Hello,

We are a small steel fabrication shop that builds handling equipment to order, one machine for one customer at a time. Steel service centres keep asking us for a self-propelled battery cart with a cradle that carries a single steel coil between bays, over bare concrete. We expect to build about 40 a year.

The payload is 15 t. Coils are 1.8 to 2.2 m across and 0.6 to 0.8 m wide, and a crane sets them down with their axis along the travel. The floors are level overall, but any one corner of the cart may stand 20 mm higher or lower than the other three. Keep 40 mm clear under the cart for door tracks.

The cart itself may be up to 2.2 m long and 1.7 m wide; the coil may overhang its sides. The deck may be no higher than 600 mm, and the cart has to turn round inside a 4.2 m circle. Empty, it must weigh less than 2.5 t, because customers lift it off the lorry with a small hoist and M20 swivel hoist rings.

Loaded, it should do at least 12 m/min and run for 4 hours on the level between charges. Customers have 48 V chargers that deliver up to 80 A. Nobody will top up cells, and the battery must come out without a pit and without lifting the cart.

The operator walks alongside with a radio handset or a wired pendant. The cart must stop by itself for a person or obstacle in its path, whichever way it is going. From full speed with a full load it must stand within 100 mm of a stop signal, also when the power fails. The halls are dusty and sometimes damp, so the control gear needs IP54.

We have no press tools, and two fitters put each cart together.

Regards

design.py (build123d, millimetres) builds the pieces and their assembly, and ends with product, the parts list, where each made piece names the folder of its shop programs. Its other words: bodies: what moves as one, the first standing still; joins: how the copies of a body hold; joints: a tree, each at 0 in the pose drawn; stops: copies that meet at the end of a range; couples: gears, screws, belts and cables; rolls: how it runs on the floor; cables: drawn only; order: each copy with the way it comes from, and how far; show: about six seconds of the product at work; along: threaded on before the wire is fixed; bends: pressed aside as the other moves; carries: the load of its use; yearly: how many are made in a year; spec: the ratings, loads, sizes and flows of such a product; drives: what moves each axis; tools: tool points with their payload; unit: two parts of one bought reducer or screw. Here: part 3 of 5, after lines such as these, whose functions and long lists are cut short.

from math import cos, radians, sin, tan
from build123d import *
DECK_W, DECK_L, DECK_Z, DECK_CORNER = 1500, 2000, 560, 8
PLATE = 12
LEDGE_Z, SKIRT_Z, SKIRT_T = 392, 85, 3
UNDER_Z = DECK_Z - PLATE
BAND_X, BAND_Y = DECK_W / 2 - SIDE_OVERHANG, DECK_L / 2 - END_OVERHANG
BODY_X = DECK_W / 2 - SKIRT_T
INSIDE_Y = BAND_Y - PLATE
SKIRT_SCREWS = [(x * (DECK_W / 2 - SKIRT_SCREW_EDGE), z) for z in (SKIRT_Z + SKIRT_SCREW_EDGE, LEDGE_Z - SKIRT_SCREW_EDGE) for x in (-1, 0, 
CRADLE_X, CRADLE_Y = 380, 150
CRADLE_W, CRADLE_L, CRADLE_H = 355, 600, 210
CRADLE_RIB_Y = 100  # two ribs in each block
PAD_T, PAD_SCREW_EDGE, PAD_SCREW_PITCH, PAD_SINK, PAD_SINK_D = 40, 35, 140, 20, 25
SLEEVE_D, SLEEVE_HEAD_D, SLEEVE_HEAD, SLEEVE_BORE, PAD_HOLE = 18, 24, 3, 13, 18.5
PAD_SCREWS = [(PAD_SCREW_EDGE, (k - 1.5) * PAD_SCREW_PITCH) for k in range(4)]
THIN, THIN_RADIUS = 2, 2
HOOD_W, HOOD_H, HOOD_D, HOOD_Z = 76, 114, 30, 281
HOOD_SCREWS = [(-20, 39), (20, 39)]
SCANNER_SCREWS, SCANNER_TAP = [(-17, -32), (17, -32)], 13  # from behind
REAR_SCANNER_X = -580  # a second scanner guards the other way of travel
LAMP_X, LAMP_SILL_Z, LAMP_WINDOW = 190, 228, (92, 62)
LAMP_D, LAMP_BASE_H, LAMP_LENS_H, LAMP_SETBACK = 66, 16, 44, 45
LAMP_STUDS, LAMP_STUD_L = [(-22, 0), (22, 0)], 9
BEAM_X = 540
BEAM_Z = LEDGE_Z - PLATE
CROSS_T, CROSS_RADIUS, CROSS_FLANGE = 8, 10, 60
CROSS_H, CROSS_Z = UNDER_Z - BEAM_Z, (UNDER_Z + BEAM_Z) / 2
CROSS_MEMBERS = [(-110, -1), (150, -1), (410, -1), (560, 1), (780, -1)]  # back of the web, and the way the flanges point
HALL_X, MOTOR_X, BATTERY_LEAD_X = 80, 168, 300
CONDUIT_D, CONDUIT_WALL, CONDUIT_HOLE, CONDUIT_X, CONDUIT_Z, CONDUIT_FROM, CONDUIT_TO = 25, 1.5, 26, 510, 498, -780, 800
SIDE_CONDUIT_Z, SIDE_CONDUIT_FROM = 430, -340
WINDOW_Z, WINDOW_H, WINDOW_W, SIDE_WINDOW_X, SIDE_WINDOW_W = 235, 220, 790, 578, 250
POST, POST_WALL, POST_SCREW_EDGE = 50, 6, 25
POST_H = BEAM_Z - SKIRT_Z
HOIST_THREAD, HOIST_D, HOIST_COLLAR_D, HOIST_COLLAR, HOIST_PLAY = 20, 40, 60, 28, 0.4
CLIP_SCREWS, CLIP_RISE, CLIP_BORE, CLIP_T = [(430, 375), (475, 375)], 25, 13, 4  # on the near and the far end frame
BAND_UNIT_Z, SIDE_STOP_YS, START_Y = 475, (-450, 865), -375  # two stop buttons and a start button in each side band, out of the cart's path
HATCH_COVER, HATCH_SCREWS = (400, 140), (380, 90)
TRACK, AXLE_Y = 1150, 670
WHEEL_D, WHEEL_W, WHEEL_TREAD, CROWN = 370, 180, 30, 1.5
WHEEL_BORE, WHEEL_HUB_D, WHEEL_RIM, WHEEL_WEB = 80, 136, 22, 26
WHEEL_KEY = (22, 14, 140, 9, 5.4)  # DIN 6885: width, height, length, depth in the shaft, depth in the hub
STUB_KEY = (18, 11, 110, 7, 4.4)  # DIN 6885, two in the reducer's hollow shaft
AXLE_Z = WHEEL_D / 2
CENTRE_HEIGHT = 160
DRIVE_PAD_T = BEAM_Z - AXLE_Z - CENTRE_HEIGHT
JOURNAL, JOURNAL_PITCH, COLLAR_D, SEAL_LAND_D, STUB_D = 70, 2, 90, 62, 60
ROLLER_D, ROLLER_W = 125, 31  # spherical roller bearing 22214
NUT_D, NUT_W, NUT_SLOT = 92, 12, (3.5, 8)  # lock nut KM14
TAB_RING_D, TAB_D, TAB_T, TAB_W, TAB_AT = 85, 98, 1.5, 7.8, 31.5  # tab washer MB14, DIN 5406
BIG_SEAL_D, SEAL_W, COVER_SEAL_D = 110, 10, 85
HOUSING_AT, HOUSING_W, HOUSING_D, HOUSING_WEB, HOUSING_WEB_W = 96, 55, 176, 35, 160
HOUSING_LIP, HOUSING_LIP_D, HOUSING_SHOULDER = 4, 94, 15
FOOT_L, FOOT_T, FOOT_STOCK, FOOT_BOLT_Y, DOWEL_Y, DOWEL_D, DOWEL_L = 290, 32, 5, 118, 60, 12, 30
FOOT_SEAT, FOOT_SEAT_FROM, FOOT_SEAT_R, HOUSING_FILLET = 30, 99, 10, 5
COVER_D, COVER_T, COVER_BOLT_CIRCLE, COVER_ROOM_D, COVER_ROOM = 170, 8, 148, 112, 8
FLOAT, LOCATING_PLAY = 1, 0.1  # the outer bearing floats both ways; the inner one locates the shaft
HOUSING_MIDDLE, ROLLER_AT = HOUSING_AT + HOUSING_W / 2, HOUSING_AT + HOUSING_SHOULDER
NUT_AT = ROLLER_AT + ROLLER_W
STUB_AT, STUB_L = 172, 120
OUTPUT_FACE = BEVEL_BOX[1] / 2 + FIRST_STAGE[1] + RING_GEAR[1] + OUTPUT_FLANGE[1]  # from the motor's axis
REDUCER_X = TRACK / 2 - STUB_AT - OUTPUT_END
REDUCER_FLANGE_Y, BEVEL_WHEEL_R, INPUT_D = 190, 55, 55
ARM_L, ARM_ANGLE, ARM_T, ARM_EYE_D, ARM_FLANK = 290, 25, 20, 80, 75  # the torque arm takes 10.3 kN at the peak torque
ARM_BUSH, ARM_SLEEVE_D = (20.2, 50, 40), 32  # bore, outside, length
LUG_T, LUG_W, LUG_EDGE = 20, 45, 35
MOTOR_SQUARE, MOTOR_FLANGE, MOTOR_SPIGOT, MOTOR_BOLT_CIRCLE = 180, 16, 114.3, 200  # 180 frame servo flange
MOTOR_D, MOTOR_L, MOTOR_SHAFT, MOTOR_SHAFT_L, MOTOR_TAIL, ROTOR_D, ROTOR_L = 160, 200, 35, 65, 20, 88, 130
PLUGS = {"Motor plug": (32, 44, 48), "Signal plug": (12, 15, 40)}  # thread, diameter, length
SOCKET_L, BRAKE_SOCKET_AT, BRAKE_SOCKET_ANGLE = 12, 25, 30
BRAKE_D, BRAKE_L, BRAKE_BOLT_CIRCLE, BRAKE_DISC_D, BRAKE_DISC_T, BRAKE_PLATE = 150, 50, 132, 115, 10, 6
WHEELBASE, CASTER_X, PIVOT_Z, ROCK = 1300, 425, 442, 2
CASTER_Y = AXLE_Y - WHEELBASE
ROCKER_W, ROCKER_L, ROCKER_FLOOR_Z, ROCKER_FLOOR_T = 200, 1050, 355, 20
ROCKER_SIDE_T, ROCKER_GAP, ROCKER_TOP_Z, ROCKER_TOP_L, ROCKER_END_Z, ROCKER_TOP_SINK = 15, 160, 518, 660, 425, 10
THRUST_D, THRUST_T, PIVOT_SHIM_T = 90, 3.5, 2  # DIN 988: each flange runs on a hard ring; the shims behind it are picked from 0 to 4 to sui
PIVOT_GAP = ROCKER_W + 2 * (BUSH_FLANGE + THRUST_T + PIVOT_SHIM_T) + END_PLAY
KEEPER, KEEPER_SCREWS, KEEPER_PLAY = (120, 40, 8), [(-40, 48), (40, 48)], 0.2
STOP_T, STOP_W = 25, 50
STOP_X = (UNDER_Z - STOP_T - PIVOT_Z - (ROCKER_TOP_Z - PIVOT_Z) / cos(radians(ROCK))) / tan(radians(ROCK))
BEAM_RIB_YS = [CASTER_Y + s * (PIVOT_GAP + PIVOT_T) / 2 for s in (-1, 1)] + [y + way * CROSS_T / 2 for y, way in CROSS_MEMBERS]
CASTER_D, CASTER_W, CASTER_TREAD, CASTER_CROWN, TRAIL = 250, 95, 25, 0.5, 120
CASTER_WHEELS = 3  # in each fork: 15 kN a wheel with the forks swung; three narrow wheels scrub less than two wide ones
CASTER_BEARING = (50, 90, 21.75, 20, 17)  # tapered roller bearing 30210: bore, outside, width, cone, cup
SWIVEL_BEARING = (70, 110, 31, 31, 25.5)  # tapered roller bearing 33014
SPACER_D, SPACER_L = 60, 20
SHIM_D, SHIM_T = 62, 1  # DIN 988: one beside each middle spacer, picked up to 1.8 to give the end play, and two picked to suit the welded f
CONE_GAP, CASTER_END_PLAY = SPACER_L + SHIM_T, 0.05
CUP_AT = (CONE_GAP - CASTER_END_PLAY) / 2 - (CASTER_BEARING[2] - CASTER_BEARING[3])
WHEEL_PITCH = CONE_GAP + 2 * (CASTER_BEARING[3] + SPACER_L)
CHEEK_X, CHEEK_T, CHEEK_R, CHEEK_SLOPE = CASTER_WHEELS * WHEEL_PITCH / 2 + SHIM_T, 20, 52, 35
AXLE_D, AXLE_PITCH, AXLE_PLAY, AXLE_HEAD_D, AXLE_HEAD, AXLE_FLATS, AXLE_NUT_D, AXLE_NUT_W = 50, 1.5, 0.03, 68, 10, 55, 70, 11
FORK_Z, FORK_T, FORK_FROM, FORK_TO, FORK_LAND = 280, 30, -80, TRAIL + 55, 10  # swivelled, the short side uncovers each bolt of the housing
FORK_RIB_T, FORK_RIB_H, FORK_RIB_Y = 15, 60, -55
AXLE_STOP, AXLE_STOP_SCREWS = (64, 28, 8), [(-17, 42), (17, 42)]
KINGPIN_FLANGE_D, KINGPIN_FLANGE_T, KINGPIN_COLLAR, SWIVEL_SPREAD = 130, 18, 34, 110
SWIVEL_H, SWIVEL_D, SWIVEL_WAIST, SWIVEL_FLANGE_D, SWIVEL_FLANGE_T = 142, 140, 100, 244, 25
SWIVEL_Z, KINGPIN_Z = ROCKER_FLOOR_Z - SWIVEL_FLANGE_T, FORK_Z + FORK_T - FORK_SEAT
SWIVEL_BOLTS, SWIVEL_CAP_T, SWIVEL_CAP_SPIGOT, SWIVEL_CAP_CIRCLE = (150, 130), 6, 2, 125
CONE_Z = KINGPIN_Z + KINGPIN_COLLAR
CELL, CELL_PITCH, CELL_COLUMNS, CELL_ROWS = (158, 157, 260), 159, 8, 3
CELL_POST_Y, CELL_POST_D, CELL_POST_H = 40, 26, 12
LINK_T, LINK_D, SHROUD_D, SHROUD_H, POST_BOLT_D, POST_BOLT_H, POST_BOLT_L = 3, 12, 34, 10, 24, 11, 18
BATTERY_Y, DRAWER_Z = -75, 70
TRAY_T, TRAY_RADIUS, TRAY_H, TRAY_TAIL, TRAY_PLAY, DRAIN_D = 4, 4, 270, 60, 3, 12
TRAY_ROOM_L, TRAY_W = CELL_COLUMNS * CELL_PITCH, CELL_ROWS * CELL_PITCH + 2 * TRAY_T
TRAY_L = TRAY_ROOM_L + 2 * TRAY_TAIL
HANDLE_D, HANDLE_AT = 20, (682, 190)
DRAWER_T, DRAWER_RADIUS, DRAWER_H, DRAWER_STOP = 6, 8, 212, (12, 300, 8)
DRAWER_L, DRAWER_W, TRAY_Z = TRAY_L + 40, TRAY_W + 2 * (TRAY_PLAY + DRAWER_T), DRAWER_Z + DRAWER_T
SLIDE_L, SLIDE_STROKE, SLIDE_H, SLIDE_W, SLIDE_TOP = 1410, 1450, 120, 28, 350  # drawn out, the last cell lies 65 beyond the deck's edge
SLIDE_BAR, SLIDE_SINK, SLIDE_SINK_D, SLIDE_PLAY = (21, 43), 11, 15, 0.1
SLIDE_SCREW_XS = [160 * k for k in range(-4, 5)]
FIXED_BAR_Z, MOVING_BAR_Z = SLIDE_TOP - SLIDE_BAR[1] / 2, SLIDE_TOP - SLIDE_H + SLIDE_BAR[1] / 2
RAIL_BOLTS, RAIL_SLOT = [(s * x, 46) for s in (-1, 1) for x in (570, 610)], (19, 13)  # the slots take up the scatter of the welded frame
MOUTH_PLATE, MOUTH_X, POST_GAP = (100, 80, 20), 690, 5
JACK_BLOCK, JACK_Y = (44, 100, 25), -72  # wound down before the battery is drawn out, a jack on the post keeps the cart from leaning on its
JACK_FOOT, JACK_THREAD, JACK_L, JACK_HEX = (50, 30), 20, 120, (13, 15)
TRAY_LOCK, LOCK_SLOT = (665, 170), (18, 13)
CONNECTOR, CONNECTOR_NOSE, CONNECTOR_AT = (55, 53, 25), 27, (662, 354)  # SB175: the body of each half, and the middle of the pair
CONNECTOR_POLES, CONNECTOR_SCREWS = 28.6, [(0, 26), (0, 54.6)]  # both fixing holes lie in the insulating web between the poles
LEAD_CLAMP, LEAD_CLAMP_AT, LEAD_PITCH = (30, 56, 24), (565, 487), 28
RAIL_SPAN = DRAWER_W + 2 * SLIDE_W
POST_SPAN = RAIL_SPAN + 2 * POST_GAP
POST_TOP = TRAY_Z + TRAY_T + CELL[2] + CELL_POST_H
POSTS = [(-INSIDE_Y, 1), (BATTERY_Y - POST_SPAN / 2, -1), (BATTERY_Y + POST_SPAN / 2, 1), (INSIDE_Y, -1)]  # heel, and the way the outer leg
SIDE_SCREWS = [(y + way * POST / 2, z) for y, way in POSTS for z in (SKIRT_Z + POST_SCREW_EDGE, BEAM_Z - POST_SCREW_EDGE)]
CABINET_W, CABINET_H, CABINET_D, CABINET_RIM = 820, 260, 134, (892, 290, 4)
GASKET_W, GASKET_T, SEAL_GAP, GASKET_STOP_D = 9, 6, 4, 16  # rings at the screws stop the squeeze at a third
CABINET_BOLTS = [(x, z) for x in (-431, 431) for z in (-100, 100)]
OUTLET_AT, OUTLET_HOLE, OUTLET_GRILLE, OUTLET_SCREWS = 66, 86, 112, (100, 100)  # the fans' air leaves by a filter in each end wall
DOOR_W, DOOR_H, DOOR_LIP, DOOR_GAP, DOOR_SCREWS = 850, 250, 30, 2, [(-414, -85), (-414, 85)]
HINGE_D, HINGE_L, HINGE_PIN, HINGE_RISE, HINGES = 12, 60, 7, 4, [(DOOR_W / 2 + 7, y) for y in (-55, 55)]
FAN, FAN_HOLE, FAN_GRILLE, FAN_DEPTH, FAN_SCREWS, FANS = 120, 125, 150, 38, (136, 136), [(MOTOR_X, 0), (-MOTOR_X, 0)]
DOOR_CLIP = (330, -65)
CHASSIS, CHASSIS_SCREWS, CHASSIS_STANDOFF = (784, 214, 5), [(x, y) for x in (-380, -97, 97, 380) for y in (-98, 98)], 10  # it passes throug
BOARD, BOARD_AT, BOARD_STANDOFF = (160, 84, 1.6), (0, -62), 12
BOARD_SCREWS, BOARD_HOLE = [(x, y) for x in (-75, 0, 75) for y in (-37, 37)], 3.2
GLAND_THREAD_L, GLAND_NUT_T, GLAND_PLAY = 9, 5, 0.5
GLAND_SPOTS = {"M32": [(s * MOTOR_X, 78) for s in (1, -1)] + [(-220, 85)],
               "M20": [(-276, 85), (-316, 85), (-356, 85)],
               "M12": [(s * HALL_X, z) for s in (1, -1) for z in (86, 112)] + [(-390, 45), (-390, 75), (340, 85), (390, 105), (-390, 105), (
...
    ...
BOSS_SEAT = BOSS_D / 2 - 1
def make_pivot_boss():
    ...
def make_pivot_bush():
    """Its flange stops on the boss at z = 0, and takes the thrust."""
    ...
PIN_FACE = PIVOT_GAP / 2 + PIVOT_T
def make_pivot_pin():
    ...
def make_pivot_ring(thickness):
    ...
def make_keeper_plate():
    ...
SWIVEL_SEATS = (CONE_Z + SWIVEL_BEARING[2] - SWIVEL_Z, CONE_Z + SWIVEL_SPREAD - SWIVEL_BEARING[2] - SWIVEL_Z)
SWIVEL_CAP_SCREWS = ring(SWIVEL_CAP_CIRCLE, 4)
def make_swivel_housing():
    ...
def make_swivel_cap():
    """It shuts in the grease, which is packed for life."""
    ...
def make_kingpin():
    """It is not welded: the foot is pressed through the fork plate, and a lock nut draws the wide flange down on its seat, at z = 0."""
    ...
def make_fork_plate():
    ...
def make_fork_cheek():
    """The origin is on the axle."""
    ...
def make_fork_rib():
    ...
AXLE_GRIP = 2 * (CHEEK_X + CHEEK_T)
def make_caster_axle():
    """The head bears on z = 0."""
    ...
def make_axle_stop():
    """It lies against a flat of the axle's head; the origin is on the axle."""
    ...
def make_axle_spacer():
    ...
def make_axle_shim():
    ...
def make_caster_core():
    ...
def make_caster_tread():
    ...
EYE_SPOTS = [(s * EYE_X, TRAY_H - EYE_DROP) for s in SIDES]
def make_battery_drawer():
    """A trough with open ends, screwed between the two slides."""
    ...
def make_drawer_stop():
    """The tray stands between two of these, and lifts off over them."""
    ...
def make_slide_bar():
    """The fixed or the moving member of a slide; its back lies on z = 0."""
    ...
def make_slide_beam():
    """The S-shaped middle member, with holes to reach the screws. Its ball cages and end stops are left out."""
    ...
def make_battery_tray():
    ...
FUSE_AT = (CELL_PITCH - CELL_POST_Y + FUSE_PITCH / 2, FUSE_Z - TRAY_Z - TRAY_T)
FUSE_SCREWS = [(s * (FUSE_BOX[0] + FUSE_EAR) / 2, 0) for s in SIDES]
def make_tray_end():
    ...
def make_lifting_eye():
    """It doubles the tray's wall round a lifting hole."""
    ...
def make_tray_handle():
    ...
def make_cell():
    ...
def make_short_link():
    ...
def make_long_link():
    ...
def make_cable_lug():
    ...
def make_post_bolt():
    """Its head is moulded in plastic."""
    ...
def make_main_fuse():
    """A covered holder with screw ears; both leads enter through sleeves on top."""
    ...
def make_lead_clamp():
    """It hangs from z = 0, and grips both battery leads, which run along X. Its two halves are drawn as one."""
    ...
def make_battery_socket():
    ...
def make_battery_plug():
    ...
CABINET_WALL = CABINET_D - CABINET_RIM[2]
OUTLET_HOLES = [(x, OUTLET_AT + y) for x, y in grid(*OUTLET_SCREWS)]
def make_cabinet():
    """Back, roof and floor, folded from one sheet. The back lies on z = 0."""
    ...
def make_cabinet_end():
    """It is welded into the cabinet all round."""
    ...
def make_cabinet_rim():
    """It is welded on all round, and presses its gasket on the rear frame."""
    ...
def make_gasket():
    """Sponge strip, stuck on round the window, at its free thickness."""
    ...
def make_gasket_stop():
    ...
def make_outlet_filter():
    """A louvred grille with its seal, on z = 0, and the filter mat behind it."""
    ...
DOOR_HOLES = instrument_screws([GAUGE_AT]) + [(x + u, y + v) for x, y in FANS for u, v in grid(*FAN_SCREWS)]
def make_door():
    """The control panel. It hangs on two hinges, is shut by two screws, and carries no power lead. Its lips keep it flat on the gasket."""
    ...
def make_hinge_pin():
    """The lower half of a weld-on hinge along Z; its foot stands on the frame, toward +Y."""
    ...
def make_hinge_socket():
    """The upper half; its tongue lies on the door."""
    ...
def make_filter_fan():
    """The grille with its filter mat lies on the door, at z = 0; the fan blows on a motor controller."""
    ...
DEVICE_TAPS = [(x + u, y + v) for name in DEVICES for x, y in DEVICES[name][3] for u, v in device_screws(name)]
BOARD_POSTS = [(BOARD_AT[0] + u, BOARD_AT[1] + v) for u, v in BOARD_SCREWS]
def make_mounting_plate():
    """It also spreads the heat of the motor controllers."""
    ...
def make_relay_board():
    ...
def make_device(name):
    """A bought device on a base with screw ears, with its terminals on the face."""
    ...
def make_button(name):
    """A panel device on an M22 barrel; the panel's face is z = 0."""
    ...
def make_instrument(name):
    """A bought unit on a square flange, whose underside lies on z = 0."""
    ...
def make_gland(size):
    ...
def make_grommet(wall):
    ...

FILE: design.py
def make_conduit_bush():
    """It is pushed into the end of the conduit, which lies at z = 0."""
    bore = CONDUIT_D / 2 - CONDUIT_WALL
    with BuildPart() as bush:
        Cylinder(CONDUIT_D / 2 + 1, 4, align=ON_FLOOR)
        Cylinder(bore, 12, align=HANGING)  # it grips by barbed ribs
        Hole(bore - 2)
        fillet(bush.edges().group_by(Axis.Z)[-1], 2)
    return bush.part


CLIP_EYE = (0, CLIP_RISE, CLIP_T + CLIP_BORE / 2)


def make_cable_clip():
    """A saddle with its tie round the leads, which run along X."""
    with BuildPart() as clip:
        with BuildSketch():
            with Locations((0, CLIP_RISE / 2)):
                SlotCenterToCenter(CLIP_RISE, 16, rotation=90)
            Circle(CLEAR[6] / 2, mode=Mode.SUBTRACT)
        extrude(amount=CLIP_T)
        with Locations(Location(CLIP_EYE, (0, 90, 0))):
            Cylinder(CLIP_BORE / 2 + 2, 8)
            Cylinder(CLIP_BORE / 2 - 0.1, 8, mode=Mode.SUBTRACT)
    return clip.part


# ---------------------------------------------------------------- standard parts

def make_hex_bolt(size, length):
    flats, head = HEX_HEAD[size]
    with BuildPart() as bolt:
        with BuildSketch():
            RegularPolygon(flats / 2, 6, major_radius=False)
        extrude(amount=head)
        Cylinder(size / 2, length, align=HANGING)
    return bolt.part


def make_flange_bolt(size, length):
    with BuildPart() as bolt:
        Cylinder(size + 1, size / 6, align=ON_FLOOR)
        with BuildSketch():
            RegularPolygon(size * 2 / 3, 6, major_radius=False)
        extrude(amount=size)
        Cylinder(size / 2, length, align=HANGING)
    return bolt.part


def make_cap_screw(size, length):
    head, key = CAP_HEAD[size]
    with BuildPart() as screw:
        Cylinder(head / 2, size, align=ON_FLOOR)
        Cylinder(size / 2, length, align=HANGING)
        with BuildSketch(Plane.XY.offset(size)):
            RegularPolygon(key / 2, 6, major_radius=False)
        extrude(amount=-size / 2, mode=Mode.SUBTRACT)
    return screw.part


def make_button_screw(size, length):
    head, height, key = BUTTON_HEAD[size]
    with BuildPart() as screw:
        with BuildSketch(Plane.XZ):
            with BuildLine():
                Polyline((key * 0.6, height), (0, height), (0, -length), (size / 2, -length), (size / 2, 0), (head / 2, 0), (head / 2, height / 6))
                RadiusArc((head / 2, height / 6), (key * 0.6, height), -head * 0.6)
            make_face()
        revolve(axis=Axis.Z)
        with BuildSketch(Plane.XY.offset(height)):
            RegularPolygon(key / 2, 6, major_radius=False)
        extrude(amount=-height * 0.6, mode=Mode.SUBTRACT)
    return screw.part


def make_set_screw(size, length):
    with BuildPart() as screw:
        Cylinder(size / 2, length, align=HANGING)
        with BuildSketch():
            RegularPolygon(size / 4, 6, major_radius=False)
        extrude(amount=-size / 2, mode=Mode.SUBTRACT)
    return screw.part


def make_nut(thread, flats, height):
    with BuildPart() as nut:
        with BuildSketch():
            RegularPolygon(flats / 2, 6, major_radius=False)
            Circle(thread / 2, mode=Mode.SUBTRACT)
        extrude(amount=height)
    return nut.part


def make_nylon_nut(size):
    flats, hexagon, height = LOCK_NUT[size]
    with BuildPart() as nut:
        add(make_nut(size, flats, hexagon))
        Cylinder(flats * 0.45, height, align=ON_FLOOR)
        Hole(size / 2)
    return nut.part


def make_lock_nut(thread, outside, width):
    with BuildPart() as nut:
        revolve(half_section([(thread / 2, 0), (outside / 2 - 4, 0), (outside / 2, 3), (outside / 2, width), (thread / 2, width)]), Axis.Z)
        with PolarLocations(outside / 2, 4):
            Box(2 * NUT_SLOT[0], NUT_SLOT[1], width, align=ON_FLOOR, mode=Mode.SUBTRACT)
    return nut.part


def make_tab_washer():
    """The inner tab lies in the shaft's slot; one outer tab is bent into a slot of the nut."""
    bent = NUT_D / 2 - NUT_SLOT[0] + 0.2
    with BuildPart() as washer:
        with BuildSketch():
            Circle(TAB_RING_D / 2)
            with PolarLocations(TAB_RING_D / 2, 19):
                Rectangle(TAB_D - TAB_RING_D, TAB_W)
            Circle(JOURNAL / 2, mode=Mode.SUBTRACT)
            with Locations((TAB_AT, 0)):
                Rectangle(TAB_W, TAB_W, align=FROM_EDGE)
            with Locations((bent + TAB_T, 0)):
                Rectangle(TAB_W, TAB_W + 1, align=FROM_EDGE, mode=Mode.SUBTRACT)
        extrude(amount=TAB_T)
        with Locations((bent, 0)):
            Box(TAB_T, TAB_W, NUT_W / 2, align=(Align.MIN, Align.CENTER, Align.MIN))
    return washer.part


def make_standoff(size, length):
    with BuildPart() as standoff:
        Cylinder(STANDOFF_D[size] / 2, length, align=ON_FLOOR)
        Hole(size / 2)
    return standoff.part


def make_dowel():
    with BuildPart() as dowel:
        Cylinder(DOWEL_D / 2, DOWEL_L, align=ON_FLOOR)
        chamfer(dowel.edges().filter_by(GeomType.CIRCLE), DOWEL_D / 10)
    return dowel.part


def make_key(key):
    """It lies along Z, and stands on x = 0."""
    with BuildPart() as feather:
        with BuildSketch(Plane.YZ):
            SlotOverall(key[2], key[0], rotation=90)
        extrude(amount=key[1])
    return feather.part


NIPPLE_THREAD = 5.5


def make_grease_nipple():
    with BuildPart() as nipple:
        with BuildSketch():
            RegularPolygon(9 / 2, 6, major_radius=False)
        extrude(amount=3)
        revolve(half_section([(0, -NIPPLE_THREAD), (4, -NIPPLE_THREAD), (4, 0), (2.4, 3), (2.4, 6), (3.25, 7.5), (2, 10), (0, 10)]), Axis.Z)
    return nipple.part


def make_angled_nipple():
    """Its head points along +X."""
    with BuildPart() as nipple:
        with BuildSketch():
            RegularPolygon(9 / 2, 6, major_radius=False)
        extrude(amount=12)
        Cylinder(8 / 2, NIPPLE_THREAD, align=HANGING)
        with BuildSketch(Plane.XZ):
            Polygon((0, 8), (14, 8), (14, 10), (11.5, 11.25), (10, 10.4), (0, 10.4), align=None)
        revolve(axis=Axis((0, 0, 8), (1, 0, 0)))
    return nipple.part


def make_lip_seal(shaft, outside):
    r, big = shaft / 2, outside / 2
    with BuildPart() as seal:
        revolve(half_section([(r + 1, 0), (big, 0), (big, SEAL_W), (big - 2.5, SEAL_W), (big - 2.5, 2.5), (r + 3.5, 2.5), (r + 3.5, SEAL_W - 1), (r + 1, SEAL_W - 1), (r, SEAL_W - 2.5), (r, SEAL_W - 3.5), (r + 1, 3)]), Axis.Z)
    return seal.part


RACE_R, RACE_PLAY = 56, 0.05


def make_roller_outer():
    with BuildPart() as outer:
        Cylinder(ROLLER_D / 2, ROLLER_W, align=ON_FLOOR)
        chamfer(outer.edges().filter_by(GeomType.CIRCLE), 1.5)
        with Locations((0, 0, ROLLER_W / 2)):
            Sphere(RACE_R, mode=Mode.SUBTRACT)
    return outer.part


def make_roller_inner():
    """The inner ring with its two rows of rollers."""
    with BuildPart() as inner:
        with Locations((0, 0, ROLLER_W / 2)):
            Sphere(RACE_R - RACE_PLAY)
            Cylinder(RACE_R, ROLLER_W - 4, mode=Mode.INTERSECT)
            Cylinder(43, ROLLER_W)
        Hole(JOURNAL / 2)
        chamfer(inner.edges().filter_by(GeomType.CIRCLE).group_by(SortBy.RADIUS)[0], 1.5)
    return inner.part


def raceway(bearing, z):
    return bearing[1] / 2 - 3 - (bearing[4] - z) * tan(radians(12))


def make_cup(bearing):
    """The outer ring of a tapered roller bearing; its thick face lies on z = 0."""
    _, outside, _, _, width = bearing
    with BuildPart() as cup:
        revolve(half_section([(raceway(bearing, 0), 0), (outside / 2 - 1.5, 0), (outside / 2, 1.5), (outside / 2, width), (raceway(bearing, width), width)]), Axis.Z)
    return cup.part


def make_cone(bearing):
    """The inner ring with its rollers."""
    bore, _, top, width, cup = bearing
    low, rib = top - width, bore / 2 + 8
    with BuildPart() as cone:
        revolve(half_section([(bore / 2, low), (rib - 3, low), (rib - 3, low + 1.5), (raceway(bearing, low + 1.5) - RACE_PLAY, low + 1.5), (raceway(bearing, cup) - RACE_PLAY, cup),
                              (rib, cup + 1), (rib, top), (bore / 2 + 1.5, top), (bore / 2, top - 1.5)]), Axis.Z)
    return cone.part


# ---------------------------------------------------------------- places

FLIP = Rot(180, 0, 0)
UPRIGHT, LENGTHWISE = Plane.XZ.location, Plane.YZ.location  # plates that face -Y and +X
HALVES = [Rot(0, 0, 180), Rot(0, 0, 0)]  # left and right
FRONT, REAR = Pos(0, -BAND_Y, 0) * UPRIGHT, Rot(0, 0, 180) * Pos(0, -BAND_Y, 0) * UPRIGHT
CONDUITS = [Pos(x, CONDUIT_TO, z - (CONDUIT_HOLE - CONDUIT_D) / 2) * UPRIGHT for x, z in ((CONDUIT_X, CONDUIT_Z), (-CONDUIT_X, SIDE_CONDUIT_Z), (CONDUIT_X, SIDE_CONDUIT_Z))]
CONDUIT_ENDS = [place * end for place, start in zip(CONDUITS, (CONDUIT_FROM, SIDE_CONDUIT_FROM, SIDE_CONDUIT_FROM)) for end in (FLIP, Pos(0, 0, CONDUIT_TO - start))]
SIDE_STOPS = [Location((s * BAND_X, y, BAND_UNIT_Z), (0, s * 90, 0)) for s in SIDES for y in SIDE_STOP_YS]
START_BUTTONS = [Location((s * BAND_X, START_Y, BAND_UNIT_Z), (0, s * 90, 0)) for s in SIDES]
HATCHES = [REAR * Pos(*spot) for spot in HATCH_SPOTS]
BAND_PLACES = {"Brake release": REAR * Pos(*RELEASE_SPOT), **{name: HATCHES[1] * Pos(*spot, SKIRT_T) for name, spot in PANEL_SPOTS.items()}}
CRADLES = [Pos(0, CRADLE_Y, DECK_Z) * half * Pos(CRADLE_X, 0, 0) for half in HALVES]
HOODS = [FRONT * Pos(0, HOOD_Z, SKIRT_T), REAR * Pos(-REAR_SCANNER_X, HOOD_Z, SKIRT_T)]
BRACKET = Pos(LAMP_X, -BAND_Y - SKIRT_T, LAMP_SILL_Z)
LAMP = BRACKET * Pos(0, LAMP_SETBACK, BRACKET_LIFT + THIN)
HOUSING_PADS = [Location((s * (TRACK / 2 + reach), AXLE_Y, BEAM_Z - DRIVE_PAD_T), (0, 0, 90)) for s in SIDES for reach in (HOUSING_MIDDLE - FLOAT, -HOUSING_MIDDLE)]
AXLES = [frame_at((s * TRACK / 2, AXLE_Y, AXLE_Z), (s, 0, 0), (0, 0, 1)) for s in SIDES]
JOURNALS = [axle * turn for axle in AXLES for turn in (Location(), FLIP)]  # outer and inner of each wheel
HOUSINGS = [journal * Pos(0, 0, HOUSING_AT - shift) for journal, shift in zip(JOURNALS, (FLOAT, 0) * len(AXLES))]
COVERS = [housing * Pos(0, 0, HOUSING_W) for housing in HOUSINGS]
OUTPUTS = [axle * Pos(0, 0, REDUCER_X - TRACK / 2) for axle in AXLES]
REDUCERS = [frame_at((s * REDUCER_X, AXLE_Y, AXLE_Z), (s, 0, 0), (0, -1, 0)) for s in SIDES]
ARM_X = REDUCER_X + OUTPUT_FACE + ARM_T / 2
ARMS = [frame_at((s * ARM_X + ARM_T / 2, AXLE_Y, AXLE_Z), (-1, 0, 0), (0, -1, 0)) for s in SIDES]
ARM_BUSHES = [Location((s * ARM_X, AXLE_Y - ARM_EYE[0], AXLE_Z + ARM_EYE[1]), (0, s * 90, 0)) for s in SIDES]
MOTORS = [frame_at((s * REDUCER_X, AXLE_Y - REDUCER_FLANGE_Y, AXLE_Z), (0, 1, 0), (0, 0, 1)) for s in SIDES]
BRAKES = [motor * Pos(0, 0, -MOTOR_L) * FLIP for motor in MOTORS]
MOTOR_PLUGS, HALL_PLUGS = ([motor * socket for motor in MOTORS] for socket in MOTOR_SOCKETS.values())
BRAKE_PLUGS = [brake * BRAKE_SOCKET for brake in BRAKES]

PIVOT = Pos(0, CASTER_Y, PIVOT_Z) * Rot(0, 0, 180) * UPRIGHT
PIN = PIVOT * Rot(0, 0, 90)
SWIVELS = [Pos(s * CASTER_X, CASTER_Y, 0) for s in SIDES]
SWIVEL_RINGS = [swivel * place for swivel in SWIVELS for place in (Pos(0, 0, SWIVEL_Z + SWIVEL_SEATS[0]) * FLIP, Pos(0, 0, SWIVEL_Z + SWIVEL_SEATS[1]))]
CASTER_AXLES = [swivel * Pos(0, TRAIL, CASTER_D / 2) * LENGTHWISE for swivel in SWIVELS]
KINGPIN_ENDS = [swivel * place for swivel in SWIVELS for place in (Pos(0, 0, CONE_Z + SWIVEL_SPREAD), Pos(0, 0, FORK_Z) * FLIP)]
CASTERS = [axle * Pos(0, 0, (k - (CASTER_WHEELS - 1) / 2) * WHEEL_PITCH) for axle in CASTER_AXLES for k in range(CASTER_WHEELS)]
CASTER_ENDS = [wheel * turn for wheel in CASTERS for turn in (FLIP, Location())]
RAILS = [Pos(0, BATTERY_Y, 0) * half * Pos(0, RAIL_SPAN / 2, 0) for half in HALVES]
TRAY = Pos(0, BATTERY_Y, TRAY_Z)
JACK = Pos(BODY_X - POST_WALL - JACK_BLOCK[0] / 2, POSTS[1][0] - POST_WALL, SKIRT_Z + JACK_FOOT[1])
COLUMN_XS = [(k - (CELL_COLUMNS - 1) / 2) * CELL_PITCH for k in range(CELL_COLUMNS)]
ROW_YS = [BATTERY_Y + (k - (CELL_ROWS - 1) / 2) * CELL_PITCH for k in range(CELL_ROWS)]
SHORT_LINKS = [(x, ROW_YS[0] + CELL_PITCH / 2) for x in COLUMN_XS] + [(COLUMN_XS[0], ROW_YS[1] + CELL_PITCH / 2)]  # out along the last row and back through the other two
LINK_LANES = ((ROW_YS[0] - CELL_POST_Y, ROW_YS[2] + CELL_POST_Y), (ROW_YS[1] + CELL_POST_Y, ROW_YS[2] - CELL_POST_Y))
LONG_LINKS = [(x + CELL_PITCH / 2, y) for k, x in enumerate(COLUMN_XS[:-1]) for y in LINK_LANES[k % 2]]
TRAY_ENDS = [TRAY * half * Pos(TRAY_ROOM_L / 2, 0, TRAY_T) * LENGTHWISE for half in HALVES]
FUSE_PLACE = TRAY_ENDS[1] * Pos(*FUSE_AT, TRAY_T)
CABINET = frame_at((0, INSIDE_Y - SEAL_GAP - CABINET_D, WINDOW_Z), (0, 1, 0), (-1, 0, 0))
CHASSIS_FACE = CABINET * Pos(0, 0, CHASSIS_STANDOFF + CHASSIS[2])
BOARD_PLACE = CABINET * Pos(*BOARD_AT, CHASSIS_STANDOFF + BOARD_STANDOFF)
CABINET_ENDS = [CABINET * frame_at((s * (CABINET_W / 2 - THIN), 0, 0), (s, 0, 0), (0, s, 0)) for s in SIDES]
DOOR_FACE = REAR * Pos(0, WINDOW_Z, SEAL_GAP + SKIRT_T)
SEAL_FACES = [CABINET * Pos(0, 0, CABINET_D), DOOR_FACE * Pos(0, 0, -SKIRT_T) * FLIP]
GLAND_PLACES = {size: [CABINET * Location((x, CABINET_H / 2, z), (-90, 0, 0)) for x, z in spots] for size, spots in GLAND_SPOTS.items()}
GROMMET_WEBS = [y + way * CROSS_T / 2 for y, way in CROSS_MEMBERS[2:]]
GROMMETS = [(s * x, web) for x, first in ((HALL_X, 0), (MOTOR_X, 1)) for s in SIDES for web in range(first, 3)] + [(BATTERY_LEAD_X, web) for web in (1, 2)]
CLIPS = [end * Pos(*spot, -PLATE) * Rot(0, 180, 0) for end, spot in zip((FRONT, REAR), CLIP_SCREWS)] + [DOOR_FACE * Pos(*DOOR_CLIP, -SKIRT_T) * FLIP]
HINGE_PLACES = [DOOR_FACE * Location((x, y, HINGE_RISE), (-90, 0, 0)) for x, y in HINGES]
CABLE_LUGS = [Pos(COLUMN_XS[-1], y, POST_TOP) for y in reversed(LINK_LANES[1])]  # plus and minus
CONNECTOR_PLACE, CLAMP_PLACE = Pos(*CONNECTOR_AT, BEAM_Z), Pos(*LEAD_CLAMP_AT, BEAM_Z)


def at_each(places, piece, inner=Location()):
    return [place * inner * piece for place in places]


def pattern(places, spots, z=0, turn=Location()):
    return [place * Pos(x, y, z) * turn for place in places for x, y in spots]


def on_chassis(name):
    return at_each(pattern([CHASSIS_FACE], DEVICES[name][3]), make_device(name))


def post_place(side, y, way):
    return frame_at((side * BODY_X, y, SKIRT_Z + POST_H / 2), (0, 0, side * way), (0, way, 0))


def beside_tray(x, z, span, way=1):
    """Two places, so far apart across the tray, that face away from it or (-1) toward it."""
    return [frame_at((x, BATTERY_Y + s * span / 2, z), (0, s * way, 0), (1, 0, 0)) for s in SIDES]


FIXED_BARS, MOVING_BARS = beside_tray(0, FIXED_BAR_Z, RAIL_SPAN, -1), beside_tray(0, MOVING_BAR_Z, DRAWER_W)
SLIDE_SCREWS = [(x, 0) for x in SLIDE_SCREW_XS]

if __name__ == "__main__":
    skirt_screw, hood_screw, unit_screw, slide_bar, shim = make_button_screw(6, 12), make_button_screw(5, 12), make_button_screw(4, 16), make_slide_bar(), make_axle_shim()
    big_seal, journal_nut, tab_washer = make_lip_seal(COLLAR_D, BIG_SEAL_D), make_lock_nut(JOURNAL, NUT_D, NUT_W), make_tab_washer()
    pad_seats = pattern([cradle * SLOPE_FACE for cradle in CRADLES], PAD_SCREWS, PAD_T - PAD_SINK)
    assembly = Compound(children=[
        Pos(0, 0, UNDER_Z) * make_deck(),  # Deck-1
        *at_each(pattern([Location()], HOIST_SPOTS, UNDER_Z), make_hoist_socket()),  # Hoist socket
        *at_each(pattern([Location()], HOIST_SPOTS, DECK_Z), make_set_screw(HOIST_THREAD, 20)),  # Hoist plug
        FRONT * Pos(0, 0, -PLATE) * make_end_frame(),  # End frame-1
        REAR * Pos(0, 0, -PLATE) * make_rear_frame(),  # Rear frame-1
        *at_each([Pos(s * (BEAM_X + PLATE / 2) - PLATE / 2, 0, LEDGE_Z) for s in SIDES], make_beam_web(), LENGTHWISE),  # Beam web
        *at_each([Pos(s * (BAND_X - PLATE / 2) - PLATE / 2, 0, LEDGE_Z) for s in SIDES], make_side_band(), LENGTHWISE),  # Side band
        *at_each([Pos(-BEAM_X, 0, LEDGE_Z) * Rot(0, 180, 0), Pos(BEAM_X, 0, BEAM_Z)], make_beam_flange()),  # Beam flange
        *at_each([Pos(s * (BEAM_X + BAND_X) / 2, y + PLATE / 2, LEDGE_Z) for s in SIDES for y in BEAM_RIB_YS], make_beam_rib(), UPRIGHT),  # Beam rib
        *at_each([Pos(0, y, CROSS_Z) * HALVES[way < 0] for y, way in CROSS_MEMBERS], make_cross_member(), UPRIGHT),  # Cross member
        *at_each([PIVOT * Pos(0, 0, z) for z in (PIVOT_GAP / 2, -PIN_FACE)], make_pivot_plate()),  # Pivot plate
        *at_each([Pos(s * (STOP_X - STOP_W / 2), CASTER_Y, UNDER_Z - STOP_T) for s in SIDES], make_beam_stop()),  # Beam stop
        *at_each(HOUSING_PADS, make_housing_pad()),  # Housing pad
        *at_each([Pos(s * (ARM_X - (ARM_BUSH[2] + LUG_T) / 2) - LUG_T / 2, LUG_Y, BEAM_Z) for s in SIDES], make_torque_lug(), LENGTHWISE),  # Torque lug
        *at_each([Pos(s * (TRACK / 2 - HOUSING_MIDDLE) - PLATE / 2, AXLE_Y, CROSS_Z) for s in SIDES], make_pad_rib(), LENGTHWISE),  # Pad rib
        *at_each([post_place(s, y, way) for s in SIDES for y, way in POSTS], make_side_post()),  # Side post
        *at_each(beside_tray(MOUTH_X, TRAY_LOCK[1], POST_SPAN, -1), make_mouth_plate()),  # Mouth plate
        JACK * make_jack_block(),  # Jack block-1
        JACK * Pos(0, JACK_Y, 0) * make_service_jack(),  # Service jack-1
        CONDUITS[0] * make_conduit(),  # Conduit-1
        *at_each(CONDUITS[1:], make_side_conduit()),  # Side conduit
        *at_each(CONDUIT_ENDS, make_conduit_bush()),  # Conduit bush
        *at_each([Pos(x, GROMMET_WEBS[web], CROSS_Z) for x, web in GROMMETS], make_grommet(CROSS_T), UPRIGHT),  # Grommet
        *at_each(SIDE_STOPS, make_grommet(PLATE), Pos(0, 0, BEAM_X + PLATE / 2 - BAND_X)),  # Web grommet
        *at_each(CLIPS, make_cable_clip()),  # Cable clip
        *at_each(CLIPS[:2], skirt_screw, Pos(0, 0, CLIP_T)),  # Clip screw
        *at_each(SIDE_STOPS, make_instrument("Side stop")),  # Side stop
        *at_each(START_BUTTONS, make_instrument("Start button")),  # Start button
        BAND_PLACES["Brake release"] * make_instrument("Brake release"),  # Brake release-1
        BAND_PLACES["Charging socket"] * make_instrument("Charging socket"),  # Charging socket-1
        BAND_PLACES["Isolator"] * make_instrument("Isolator"),  # Isolator-1
        *at_each(pattern([*SIDE_STOPS[:2], START_BUTTONS[0], *SIDE_STOPS[2:], START_BUTTONS[1], BAND_PLACES["Brake release"]], grid(*INSTRUMENT_SCREWS), EAR_T), unit_screw),  # Band screw
        HATCHES[0] * make_access_cover(),  # Access cover-1
        HATCHES[1] * make_power_panel(),  # Power panel-1
        *at_each(pattern(HATCHES, grid(*HATCH_SCREWS), SKIRT_T), skirt_screw),  # Hatch screw
        *at_each(pattern(HATCHES[1:], PANEL_HOLES, SKIRT_T + EAR_T), unit_screw),  # Power unit screw
        *at_each(pattern(HATCHES[1:], PANEL_HOLES, 0, FLIP), make_nylon_nut(4)),  # Power unit nut

        *at_each([cradle * Pos(0, y, 0) for cradle in CRADLES for y in (PLATE - CRADLE_L / 2, CRADLE_L / 2)], make_cradle_end(), UPRIGHT),  # Cradle end
        *at_each([cradle * Pos(0, s * CRADLE_RIB_Y + PLATE / 2, 0) for cradle in CRADLES for s in SIDES], make_cradle_rib(), UPRIGHT),  # Cradle rib
        *at_each(CRADLES, make_cradle_back(), Pos(CRADLE_W - PLATE, 0, 0) * LENGTHWISE),  # Cradle back
        *at_each(CRADLES, make_cradle_front(), LENGTHWISE),  # Cradle front
        *at_each(CRADLES, make_cradle_lid()),  # Cradle lid
        *at_each(CRADLES, make_cradle_pad(), SLOPE_FACE),  # Cradle pad
        *at_each(pad_seats, make_pad_sleeve()),  # Pad sleeve
        *at_each(pad_seats, make_cap_screw(12, 35), Pos(0, 0, SLEEVE_HEAD)),  # Pad screw

        FRONT * make_front_skirt(),  # Front skirt-1
        REAR * make_rear_skirt(),  # Rear skirt-1
        *at_each([Pos(x, 0, 0) for x in (-DECK_W / 2, BODY_X)], make_side_skirt(), LENGTHWISE),  # Side skirt
        *at_each(pattern([FRONT, REAR], SKIRT_SCREWS, SKIRT_T), skirt_screw),  # End skirt screw
        *at_each([Location((s * DECK_W / 2, y, z), (0, s * 90, 0)) for s in SIDES for y, z in SIDE_SCREWS], make_button_screw(6, 10)),  # Side skirt screw
        *at_each(HOODS, make_scanner_hood()),  # Scanner hood
        *at_each(pattern(HOODS, HOOD_SCREWS, THIN), hood_screw),  # Hood screw
        *at_each(pattern(HOODS, HOOD_SCREWS, -SKIRT_T, FLIP), make_nylon_nut(5)),  # Hood nut
        *at_each(HOODS, make_scanner_body(), Pos(0, 0, THIN)),  # Scanner body
        *at_each(HOODS, make_scanner_window(), Pos(0, 0, THIN)),  # Scanner window
        *at_each(pattern(HOODS, SCANNER_SCREWS, -SKIRT_T, FLIP), unit_screw),  # Scanner screw
        BRACKET * make_lamp_bracket(),  # Lamp bracket-1
        *at_each(pattern([FRONT], BRACKET_SCREWS, SKIRT_T + THIN), hood_screw),  # Bracket screw
        *at_each(pattern([FRONT], BRACKET_SCREWS, 0, FLIP), make_nylon_nut(5)),  # Bracket nut
        LAMP * make_lamp_base(),  # Lamp base-1
        LAMP * Pos(0, 0, LAMP_BASE_H) * make_lamp_lens(),  # Lamp lens-1
        *at_each(pattern([LAMP], LAMP_STUDS, -THIN, FLIP), make_nylon_nut(4)),  # Lamp nut

        *at_each(AXLES, make_drive_core()),  # Drive core
        *at_each(AXLES, make_drive_tread()),  # Drive tread
        *at_each(AXLES, make_drive_shaft()),  # Drive shaft
        *at_each(AXLES, make_key(WHEEL_KEY), Pos(WHEEL_BORE / 2 - WHEEL_KEY[3], 0, 0)),  # Wheel key
        *at_each(AXLES, make_wheel_spacer(), Pos(0, 0, WHEEL_W / 2)),  # Wheel spacer
        *at_each(HOUSINGS, make_bearing_housing()),  # Bearing housing
        *at_each(HOUSINGS, big_seal, Pos(0, 0, HOUSING_LIP)),  # Housing seal
        *at_each(JOURNALS, make_roller_outer(), Pos(0, 0, ROLLER_AT)),  # Wheel bearing outer
        *at_each(JOURNALS, make_roller_inner(), Pos(0, 0, ROLLER_AT)),  # Wheel bearing inner
        *at_each(JOURNALS, tab_washer, Pos(0, 0, NUT_AT)),  # Shaft washer
        *at_each(JOURNALS, journal_nut, Pos(0, 0, NUT_AT + TAB_T)),  # Shaft nut
        *at_each([frame_at((housing * Pos(-NIPPLE_SEAT, 0, NIPPLE_Z)).position, (0, 0, -1), (0, -1, 0)) for housing in HOUSINGS], make_angled_nipple()),  # Housing nipple
        *at_each(COVERS[0::2], make_blind_cover()),  # Blind cover
        *at_each(COVERS[1::2], make_seal_cover()),  # Seal cover
        *at_each(COVERS[1::2], make_lip_seal(SEAL_LAND_D, COVER_SEAL_D), Pos(0, 0, COVER_ROOM + SEAL_W) * FLIP),  # Cover seal
        *at_each(pattern(COVERS, COVER_SCREWS, COVER_T), make_hex_bolt(8, 20)),  # Cover screw
        *at_each(pattern(HOUSINGS, [(CENTRE_HEIGHT - DOWEL_L / 2, s * DOWEL_Y) for s in SIDES], HOUSING_W / 2, Rot(0, 90, 0)), make_dowel()),  # Housing dowel
        *at_each(pattern(HOUSING_PADS, HOUSING_BOLTS, -FOOT_SEAT, FLIP), make_hex_bolt(20, 50)),  # Housing bolt
        *at_each([axle * half for axle in AXLES for half in reversed(HALVES)], make_key(STUB_KEY), Pos(STUB_D / 2 - STUB_KEY[3], 0, -STUB_AT - STUB_L / 2)),  # Stub key
        *at_each([output * half for output in OUTPUTS for half in reversed(HALVES)], make_set_screw(8, 10), Location((STUB_D / 2 - STUB_KEY[3] + STUB_KEY[1] + 10, 0, HUB_SCREW_AT), (0, 90, 0))),  # Hub screw
        *at_each(REDUCERS, make_reducer_case()),  # Reducer case
        *at_each(OUTPUTS, make_reducer_output()),  # Reducer output
        *at_each(MOTORS, make_reducer_input()),  # Reducer input
        *at_each(ARMS, make_torque_arm()),  # Torque arm
        *at_each(pattern(REDUCERS, OUTPUT_BOLTS, OUTPUT_FACE + ARM_T), make_hex_bolt(12, 35)),  # Reducer bolt
        *at_each(ARM_BUSHES, make_arm_bush()),  # Arm bush
        *at_each(ARM_BUSHES, make_hex_bolt(20, 60), Pos(0, 0, ARM_BUSH[2] / 2)),  # Arm bolt
        *at_each(MOTORS, make_motor_stator()),  # Motor stator
        *at_each(MOTORS, make_motor_rotor()),  # Motor rotor
        *at_each(pattern(MOTORS, MOTOR_BOLTS, -MOTOR_FLANGE, FLIP), make_cap_screw(12, 30)),  # Motor bolt
        *at_each(BRAKES, make_brake_magnet()),  # Brake magnet
        *at_each(BRAKES, make_brake_disc(), Pos(0, 0, 1)),  # Brake disc
        *at_each(pattern(BRAKES, BRAKE_BOLTS, BRAKE_L), make_cap_screw(8, 60)),  # Brake screw
        *at_each(MOTOR_PLUGS, make_plug("Motor plug")),  # Motor plug
        *at_each(HALL_PLUGS, make_plug("Signal plug")),  # Hall plug
        *at_each(BRAKE_PLUGS, make_plug("Signal plug")),  # Brake plug

        Pos(0, CASTER_Y, ROCKER_FLOOR_Z) * make_rocker_floor(),  # Rocker floor-1
        *at_each([PIVOT * Pos(0, 0, z) for z in (ROCKER_GAP / 2, -ROCKER_GAP / 2 - ROCKER_SIDE_T)], make_rocker_side()),  # Rocker side
        Pos(0, CASTER_Y, ROCKER_LID_Z) * make_rocker_top(),  # Rocker top-1
        *at_each(pattern([Pos(0, CASTER_Y)], BUFFERS, ROCKER_LID_Z + PLATE), make_beam_buffer()),  # Beam buffer
        *at_each([Pos(s * (ROCKER_TOP_L / 2 - PLATE) - PLATE / 2, CASTER_Y, ROCKER_FLOOR_Z + ROCKER_FLOOR_T) for s in SIDES], make_rocker_rib(), LENGTHWISE),  # Rocker rib
        PIN * make_pivot_boss(),  # Pivot boss-1
        PIN * Location((-BOSS_SEAT, 0, 0), (0, -90, 0)) * make_grease_nipple(),  # Pivot nipple-1
        *at_each([PIN, PIN * FLIP], make_pivot_bush(), Pos(0, 0, ROCKER_W / 2)),  # Pivot bush
        *at_each([PIN, PIN * FLIP], make_pivot_ring(THRUST_T), Pos(0, 0, PIVOT_GAP / 2 - PIVOT_SHIM_T - THRUST_T)),  # Thrust ring
        *at_each([PIN, PIN * FLIP], make_pivot_ring(PIVOT_SHIM_T), Pos(0, 0, PIVOT_GAP / 2 - PIVOT_SHIM_T)),  # Pivot shim
        PIN * make_pivot_pin(),  # Pivot pin-1
        PIVOT * Pos(0, 0, PIN_FACE) * make_keeper_plate(),  # Keeper plate-1
        *at_each(pattern([PIVOT], KEEPER_SCREWS, PIN_FACE + KEEPER[2]), make_hex_bolt(10, 25)),  # Keeper screw

        *at_each(SWIVELS, make_swivel_housing(), Pos(0, 0, SWIVEL_Z)),  # Swivel housing
        *at_each(pattern(SWIVELS, grid(*SWIVEL_BOLTS), ROCKER_FLOOR_Z - SWIVEL_FLANGE_T, FLIP), make_hex_bolt(20, 45)),  # Swivel bolt
        *at_each(SWIVEL_RINGS, make_cup(SWIVEL_BEARING)),  # Swivel bearing cup
        *at_each(SWIVEL_RINGS, make_cone(SWIVEL_BEARING)),  # Swivel bearing cone
        *at_each(SWIVELS, big_seal, Pos(0, 0, SWIVEL_Z)),  # Swivel seal
        *at_each(KINGPIN_ENDS, tab_washer),  # Kingpin washer
        *at_each(KINGPIN_ENDS, journal_nut, Pos(0, 0, TAB_T)),  # Kingpin nut
        *at_each(SWIVELS, make_swivel_cap(), Pos(0, 0, SWIVEL_Z + SWIVEL_H)),  # Swivel cap
        *at_each(pattern(SWIVELS, SWIVEL_CAP_SCREWS, SWIVEL_Z + SWIVEL_H + SWIVEL_CAP_T), make_cap_screw(6, 16)),  # Swivel cap screw
        *at_each(SWIVELS, make_kingpin(), Pos(0, 0, KINGPIN_Z)),  # Kingpin
        *at_each(SWIVELS, make_fork_plate(), Pos(0, 0, FORK_Z)),  # Fork plate
        *at_each([axle * Pos(0, 0, z) for axle in CASTER_AXLES for z in (-CHEEK_X - CHEEK_T, CHEEK_X)], make_fork_cheek()),  # Fork cheek
        *at_each(SWIVELS, make_fork_rib(), Pos(0, FORK_RIB_Y, FORK_Z) * UPRIGHT),  # Fork rib
        *at_each(CASTER_AXLES, make_caster_axle(), Pos(0, 0, AXLE_GRIP / 2) * FLIP),  # Caster axle
        *at_each(CASTER_AXLES, make_axle_stop(), Pos(0, 0, AXLE_GRIP / 2)),  # Axle stop
        *at_each(pattern(CASTER_AXLES, AXLE_STOP_SCREWS, AXLE_GRIP / 2 + AXLE_STOP[2]), make_hex_bolt(8, 20)),  # Axle stop screw
        *at_each(CASTER_AXLES, make_lock_nut(AXLE_D, AXLE_NUT_D, AXLE_NUT_W), Pos(0, 0, -AXLE_GRIP / 2) * FLIP),  # Axle nut
        *at_each([wheel * Pos(0, 0, z) for wheel in CASTERS for z in (-WHEEL_PITCH / 2, -CONE_GAP / 2, WHEEL_PITCH / 2 - SPACER_L)], make_axle_spacer()),  # Axle spacer

        *at_each(CASTERS, shim, Pos(0, 0, CONE_GAP / 2 - SHIM_T)),  # Bearing shim
        *at_each([axle * Pos(0, 0, z) for axle in CASTER_AXLES for z in (-CHEEK_X, CHEEK_X - SHIM_T)], shim),  # Axle shim
        *at_each(CASTERS, make_caster_core()),  # Caster core
        *at_each(CASTERS, make_caster_tread()),  # Caster tread
        *at_each(CASTER_ENDS, make_cup(CASTER_BEARING), Pos(0, 0, CUP_AT)),  # Caster bearing cup
        *at_each(CASTER_ENDS, make_cone(CASTER_BEARING), Pos(0, 0, CUP_AT + CASTER_END_PLAY / 2)),  # Caster bearing cone
        *at_each(CASTER_ENDS, make_lip_seal(SPACER_D, CASTER_BEARING[1]), Pos(0, 0, CASTER_W / 2 - LEAD_IN) * FLIP),  # Caster seal

        *at_each(RAILS, make_battery_rail(), Pos(0, 0, BEAM_Z)),  # Battery rail
        *at_each(pattern(RAILS, RAIL_BOLTS, BEAM_Z - CROSS_T, FLIP), make_flange_bolt(12, 20)),  # Rail bolt
        *at_each(FIXED_BARS, slide_bar),  # Slide fixed bar
        *at_each(RAILS, make_slide_beam(), Pos(0, -SLIDE_W / 2, SLIDE_TOP - SLIDE_H / 2)),  # Slide beam
        *at_each(MOVING_BARS, slide_bar),  # Slide moving bar
        *at_each(pattern(FIXED_BARS, SLIDE_SCREWS, SLIDE_BAR[0] - SLIDE_SINK), make_cap_screw(8, 20)),  # Slide screw
        *at_each(pattern(MOVING_BARS, SLIDE_SCREWS, SLIDE_BAR[0] - SLIDE_SINK), make_cap_screw(8, 16)),  # Drawer screw
        Pos(0, BATTERY_Y, DRAWER_Z) * make_battery_drawer(),  # Battery drawer-1
        *at_each([TRAY * Pos(s * ((TRAY_L + DRAWER_STOP[0]) / 2 + TRAY_PLAY), 0, 0) for s in SIDES], make_drawer_stop()),  # Drawer stop
        *at_each(beside_tray(*TRAY_LOCK, POST_SPAN), make_hex_bolt(12, 40)),  # Tray bolt
        TRAY * make_battery_tray(),  # Battery tray-1
        *at_each(TRAY_ENDS, make_tray_end()),  # Tray end
        *at_each([place for x, z in EYE_SPOTS for place in beside_tray(x, TRAY_Z + z, TRAY_W - 2 * TRAY_T, -1)], make_lifting_eye()),  # Lifting eye
        Pos(HANDLE_AT[0], BATTERY_Y, HANDLE_AT[1]) * UPRIGHT * make_tray_handle(),  # Tray handle-1
        *at_each([Pos(x, y, TRAY_Z + TRAY_T) * HALVES[k % 2] for k, x in enumerate(COLUMN_XS) for y in ROW_YS], make_cell()),  # Cell
        *at_each(pattern([Location()], SHORT_LINKS, POST_TOP, Rot(0, 0, 90)), make_short_link()),  # Short link
        *at_each(pattern([Location()], LONG_LINKS, POST_TOP), make_long_link()),  # Long link
        *at_each(CABLE_LUGS, make_cable_lug()),  # Cable lug
        *at_each([Pos(x, y + s * CELL_POST_Y, POST_TOP + LINK_T) for x in COLUMN_XS for y in ROW_YS for s in SIDES], make_post_bolt()),  # Post bolt
        FUSE_PLACE * make_main_fuse(),  # Main fuse-1
        *at_each(pattern([FUSE_PLACE], FUSE_SCREWS, EAR_T), make_cap_screw(5, 8)),  # Fuse screw
        CONNECTOR_PLACE * make_battery_socket(),  # Battery socket-1
        CONNECTOR_PLACE * make_battery_plug(),  # Battery plug-1
        *at_each(pattern([CONNECTOR_PLACE], CONNECTOR_SCREWS, -CONNECTOR[2], FLIP), make_cap_screw(6, 35)),  # Socket screw
        CLAMP_PLACE * make_lead_clamp(),  # Lead clamp-1
        CLAMP_PLACE * Pos(0, 0, -LEAD_CLAMP[2]) * FLIP * make_cap_screw(6, 35),  # Clamp screw-1

        CABINET * make_cabinet(),  # Cabinet-1
        *at_each(CABINET_ENDS, make_cabinet_end()),  # Cabinet end
        CABINET * Pos(0, 0, CABINET_WALL) * make_cabinet_rim(),  # Cabinet rim-1
        *at_each(SEAL_FACES, make_gasket()),  # Gasket
        *at_each(pattern(SEAL_FACES[:1], CABINET_BOLTS) + pattern(SEAL_FACES[1:], DOOR_SCREWS), make_gasket_stop()),  # Gasket stop
        *at_each(CABINET_ENDS, make_outlet_filter(), Pos(0, OUTLET_AT, THIN)),  # Outlet filter
        *at_each(pattern(CABINET_ENDS, OUTLET_HOLES, THIN + EAR_T), make_button_screw(4, 12)),  # Outlet screw
        *at_each(pattern(CABINET_ENDS, OUTLET_HOLES, 0, FLIP), make_nylon_nut(4)),  # Outlet nut
        *at_each(pattern([CABINET], CABINET_BOLTS, CABINET_WALL, FLIP), make_hex_bolt(8, 16)),  # Cabinet bolt
        *at_each(pattern([CABINET], CHASSIS_SCREWS), make_standoff(6, CHASSIS_STANDOFF)),  # Plate standoff
        CABINET * Pos(0, 0, CHASSIS_STANDOFF) * make_mounting_plate(),  # Mounting plate-1
        *at_each(pattern([CHASSIS_FACE], CHASSIS_SCREWS), skirt_screw),  # Plate screw
        *on_chassis("Motor controller"),  # Motor controller
        *on_chassis("Logic controller"),  # Logic controller
        *on_chassis("Safety relay"),  # Safety relay
        *on_chassis("Charge fuse"),  # Charge fuse
        *on_chassis("Control fuse"),  # Control fuse
        *on_chassis("Contactor"),  # Contactor
        *on_chassis("Negative bar"),  # Negative bar
        *on_chassis("Converter"),  # Converter
        *on_chassis("Radio receiver"),  # Radio receiver
        *on_chassis("Door socket"),  # Door socket
        *at_each(pattern([CHASSIS_FACE], DEVICE_TAPS, EAR_T), make_cap_screw(5, 10)),  # Device screw
        *at_each(pattern([CABINET], BOARD_POSTS, CHASSIS_STANDOFF), make_standoff(3, BOARD_STANDOFF)),  # Board standoff
        BOARD_PLACE * make_relay_board(),  # Relay board-1
        *at_each(pattern([BOARD_PLACE], BOARD_SCREWS, BOARD[2]), make_button_screw(3, 8)),  # Board screw
        *at_each(GLAND_PLACES["M32"], make_gland("M32")),  # Gland M32
        *at_each(GLAND_PLACES["M20"], make_gland("M20")),  # Gland M20
        *at_each(GLAND_PLACES["M12"], make_gland("M12")),  # Gland M12
        *at_each(GLAND_PLACES["M32"], make_nut(32, 36, GLAND_NUT_T), Pos(0, 0, -THIN) * FLIP),  # Gland nut M32
        *at_each(GLAND_PLACES["M20"], make_nut(20, 24, GLAND_NUT_T), Pos(0, 0, -THIN) * FLIP),  # Gland nut M20
        *at_each(GLAND_PLACES["M12"], make_nut(12, 15, GLAND_NUT_T), Pos(0, 0, -THIN) * FLIP),  # Gland nut M12
        DOOR_FACE * Pos(0, 0, -SKIRT_T) * make_door(),  # Door-1
        *at_each(HINGE_PLACES, make_hinge_pin()),  # Hinge pin
        *at_each(HINGE_PLACES, make_hinge_socket()),  # Hinge socket
        *at_each(pattern([DOOR_FACE], DOOR_SCREWS), make_button_screw(6, 16)),  # Door screw
        DOOR_FACE * Pos(*DOOR_CLIP) * make_button_screw(6, 16),  # Loom screw-1
        CLIPS[2] * Pos(0, 0, CLIP_T) * make_nylon_nut(6),  # Loom nut-1
        *at_each(pattern([DOOR_FACE], FANS), make_filter_fan()),  # Filter fan
        DOOR_FACE * Pos(*BUTTONS["Stop button"]) * make_button("Stop button"),  # Stop button-1
        DOOR_FACE * Pos(*BUTTONS["Key switch"]) * make_button("Key switch"),  # Key switch-1
        DOOR_FACE * Pos(*BUTTONS["Mode selector"]) * make_button("Mode selector"),  # Mode selector-1
        DOOR_FACE * Pos(*BUTTONS["Pendant socket"]) * make_button("Pendant socket"),  # Pendant socket-1
        DOOR_FACE * Pos(*BUTTONS["Aerial"]) * make_button("Aerial"),  # Aerial-1
        *at_each(pattern([DOOR_FACE], BUTTONS.values(), -SKIRT_T, FLIP), make_nut(BUTTON_THREAD, 27, 6)),  # Panel nut
        DOOR_FACE * Pos(*GAUGE_AT) * make_instrument("Battery gauge"),  # Battery gauge-1
        *at_each(pattern([DOOR_FACE], DOOR_HOLES, EAR_T), unit_screw),  # Instrument screw
        *at_each(pattern([DOOR_FACE], DOOR_HOLES, -SKIRT_T, FLIP), make_nylon_nut(4)),  # Instrument nut
    ])


# ---------------------------------------------------------------- pieces

def made(material, finish, *names):
    return {name: {"folder": name.lower().replace(" ", "_"), "material": material, "finish": finish} for name in names}


def unit(name, finish, grams, material="steel", threads=None):
    return {"bought": name, "finish": finish, "material": material, "grams": grams, **({"threads": threads} if threads else {})}


def thread(size, start, end, male=False, pitch=None):
    return {"male": male, "d": size, "pitch": pitch or PITCH[size], "from": list(start), "to": list(end)}


def taps(size, spots, z, depth, place=Location()):
    return [thread(size, (place * Pos(x, y, z)).position, (place * Pos(x, y, z + depth)).position) for x, y in spots]


def barrel(size, length):
    return [thread(size, (0, 0, 0), (0, 0, -length), True, 1.5)]


def plug_thread(name, socket=None):
    """The thread in a plug's ring, or on its socket."""
    place, size = socket or Location(), PLUGS[name][0]
    return thread(size, place.position, (place * Pos(0, 0, SOCKET_L)).position, socket is not None, 1.5 if size > 20 else 1)


YELLOW, GREY, BLUE, BLACK, GEAR_BLUE, URETHANE = "#f2b30a paint", "#2c3432 paint", "#1c62ad paint", "black paint", "#3d5f86 paint", "#c8d02c plastic"
S235, S355 = "mild steel S235", "structural steel S355"
REDUCER_NAME = "bevel-planetary reducer 125:1, 2800 Nm, 5000 Nm peak, ring gear 245, shaft mounted, hollow shaft 60 H7 with two keyways"
SLIDE_NAME = f"telescopic ball slide {SLIDE_H} x {SLIDE_W}, {SLIDE_L} long, stroke {SLIDE_STROKE}, 4 kN drawn out, with end stops"
MOTOR_NAME = "brushless DC motor 48 V 2500 W, 1500 rpm, with Hall sensors"
BRAKE_NAME, CONNECTOR_NAME = "spring-applied brake 24 V 30 W, 20 Nm, with hand release", "battery connector SB175, 48 V 175 A, mated pair"
SCANNER_NAME, LAMP_NAME = "laser obstacle scanner 24 V 3 W, 0.3 to 3 m, with a warning output and two protective stop outputs", "LED beacon lamp with sounder 24 V 5 W"
ROLLER_NAME, SWIVEL_NAME, CASTER_NAME = "spherical roller bearing 22214, 70x125x31", "tapered roller bearing 33014, 70x110x31", "tapered roller bearing 30210, 50x90x21.75"
NIPPLE_THREADS, HINGE_NAME = [thread(8, (0, 0, 0), (0, 0, -NIPPLE_THREAD), True, 1)], "weld-on lift-off hinge 12 x 60"
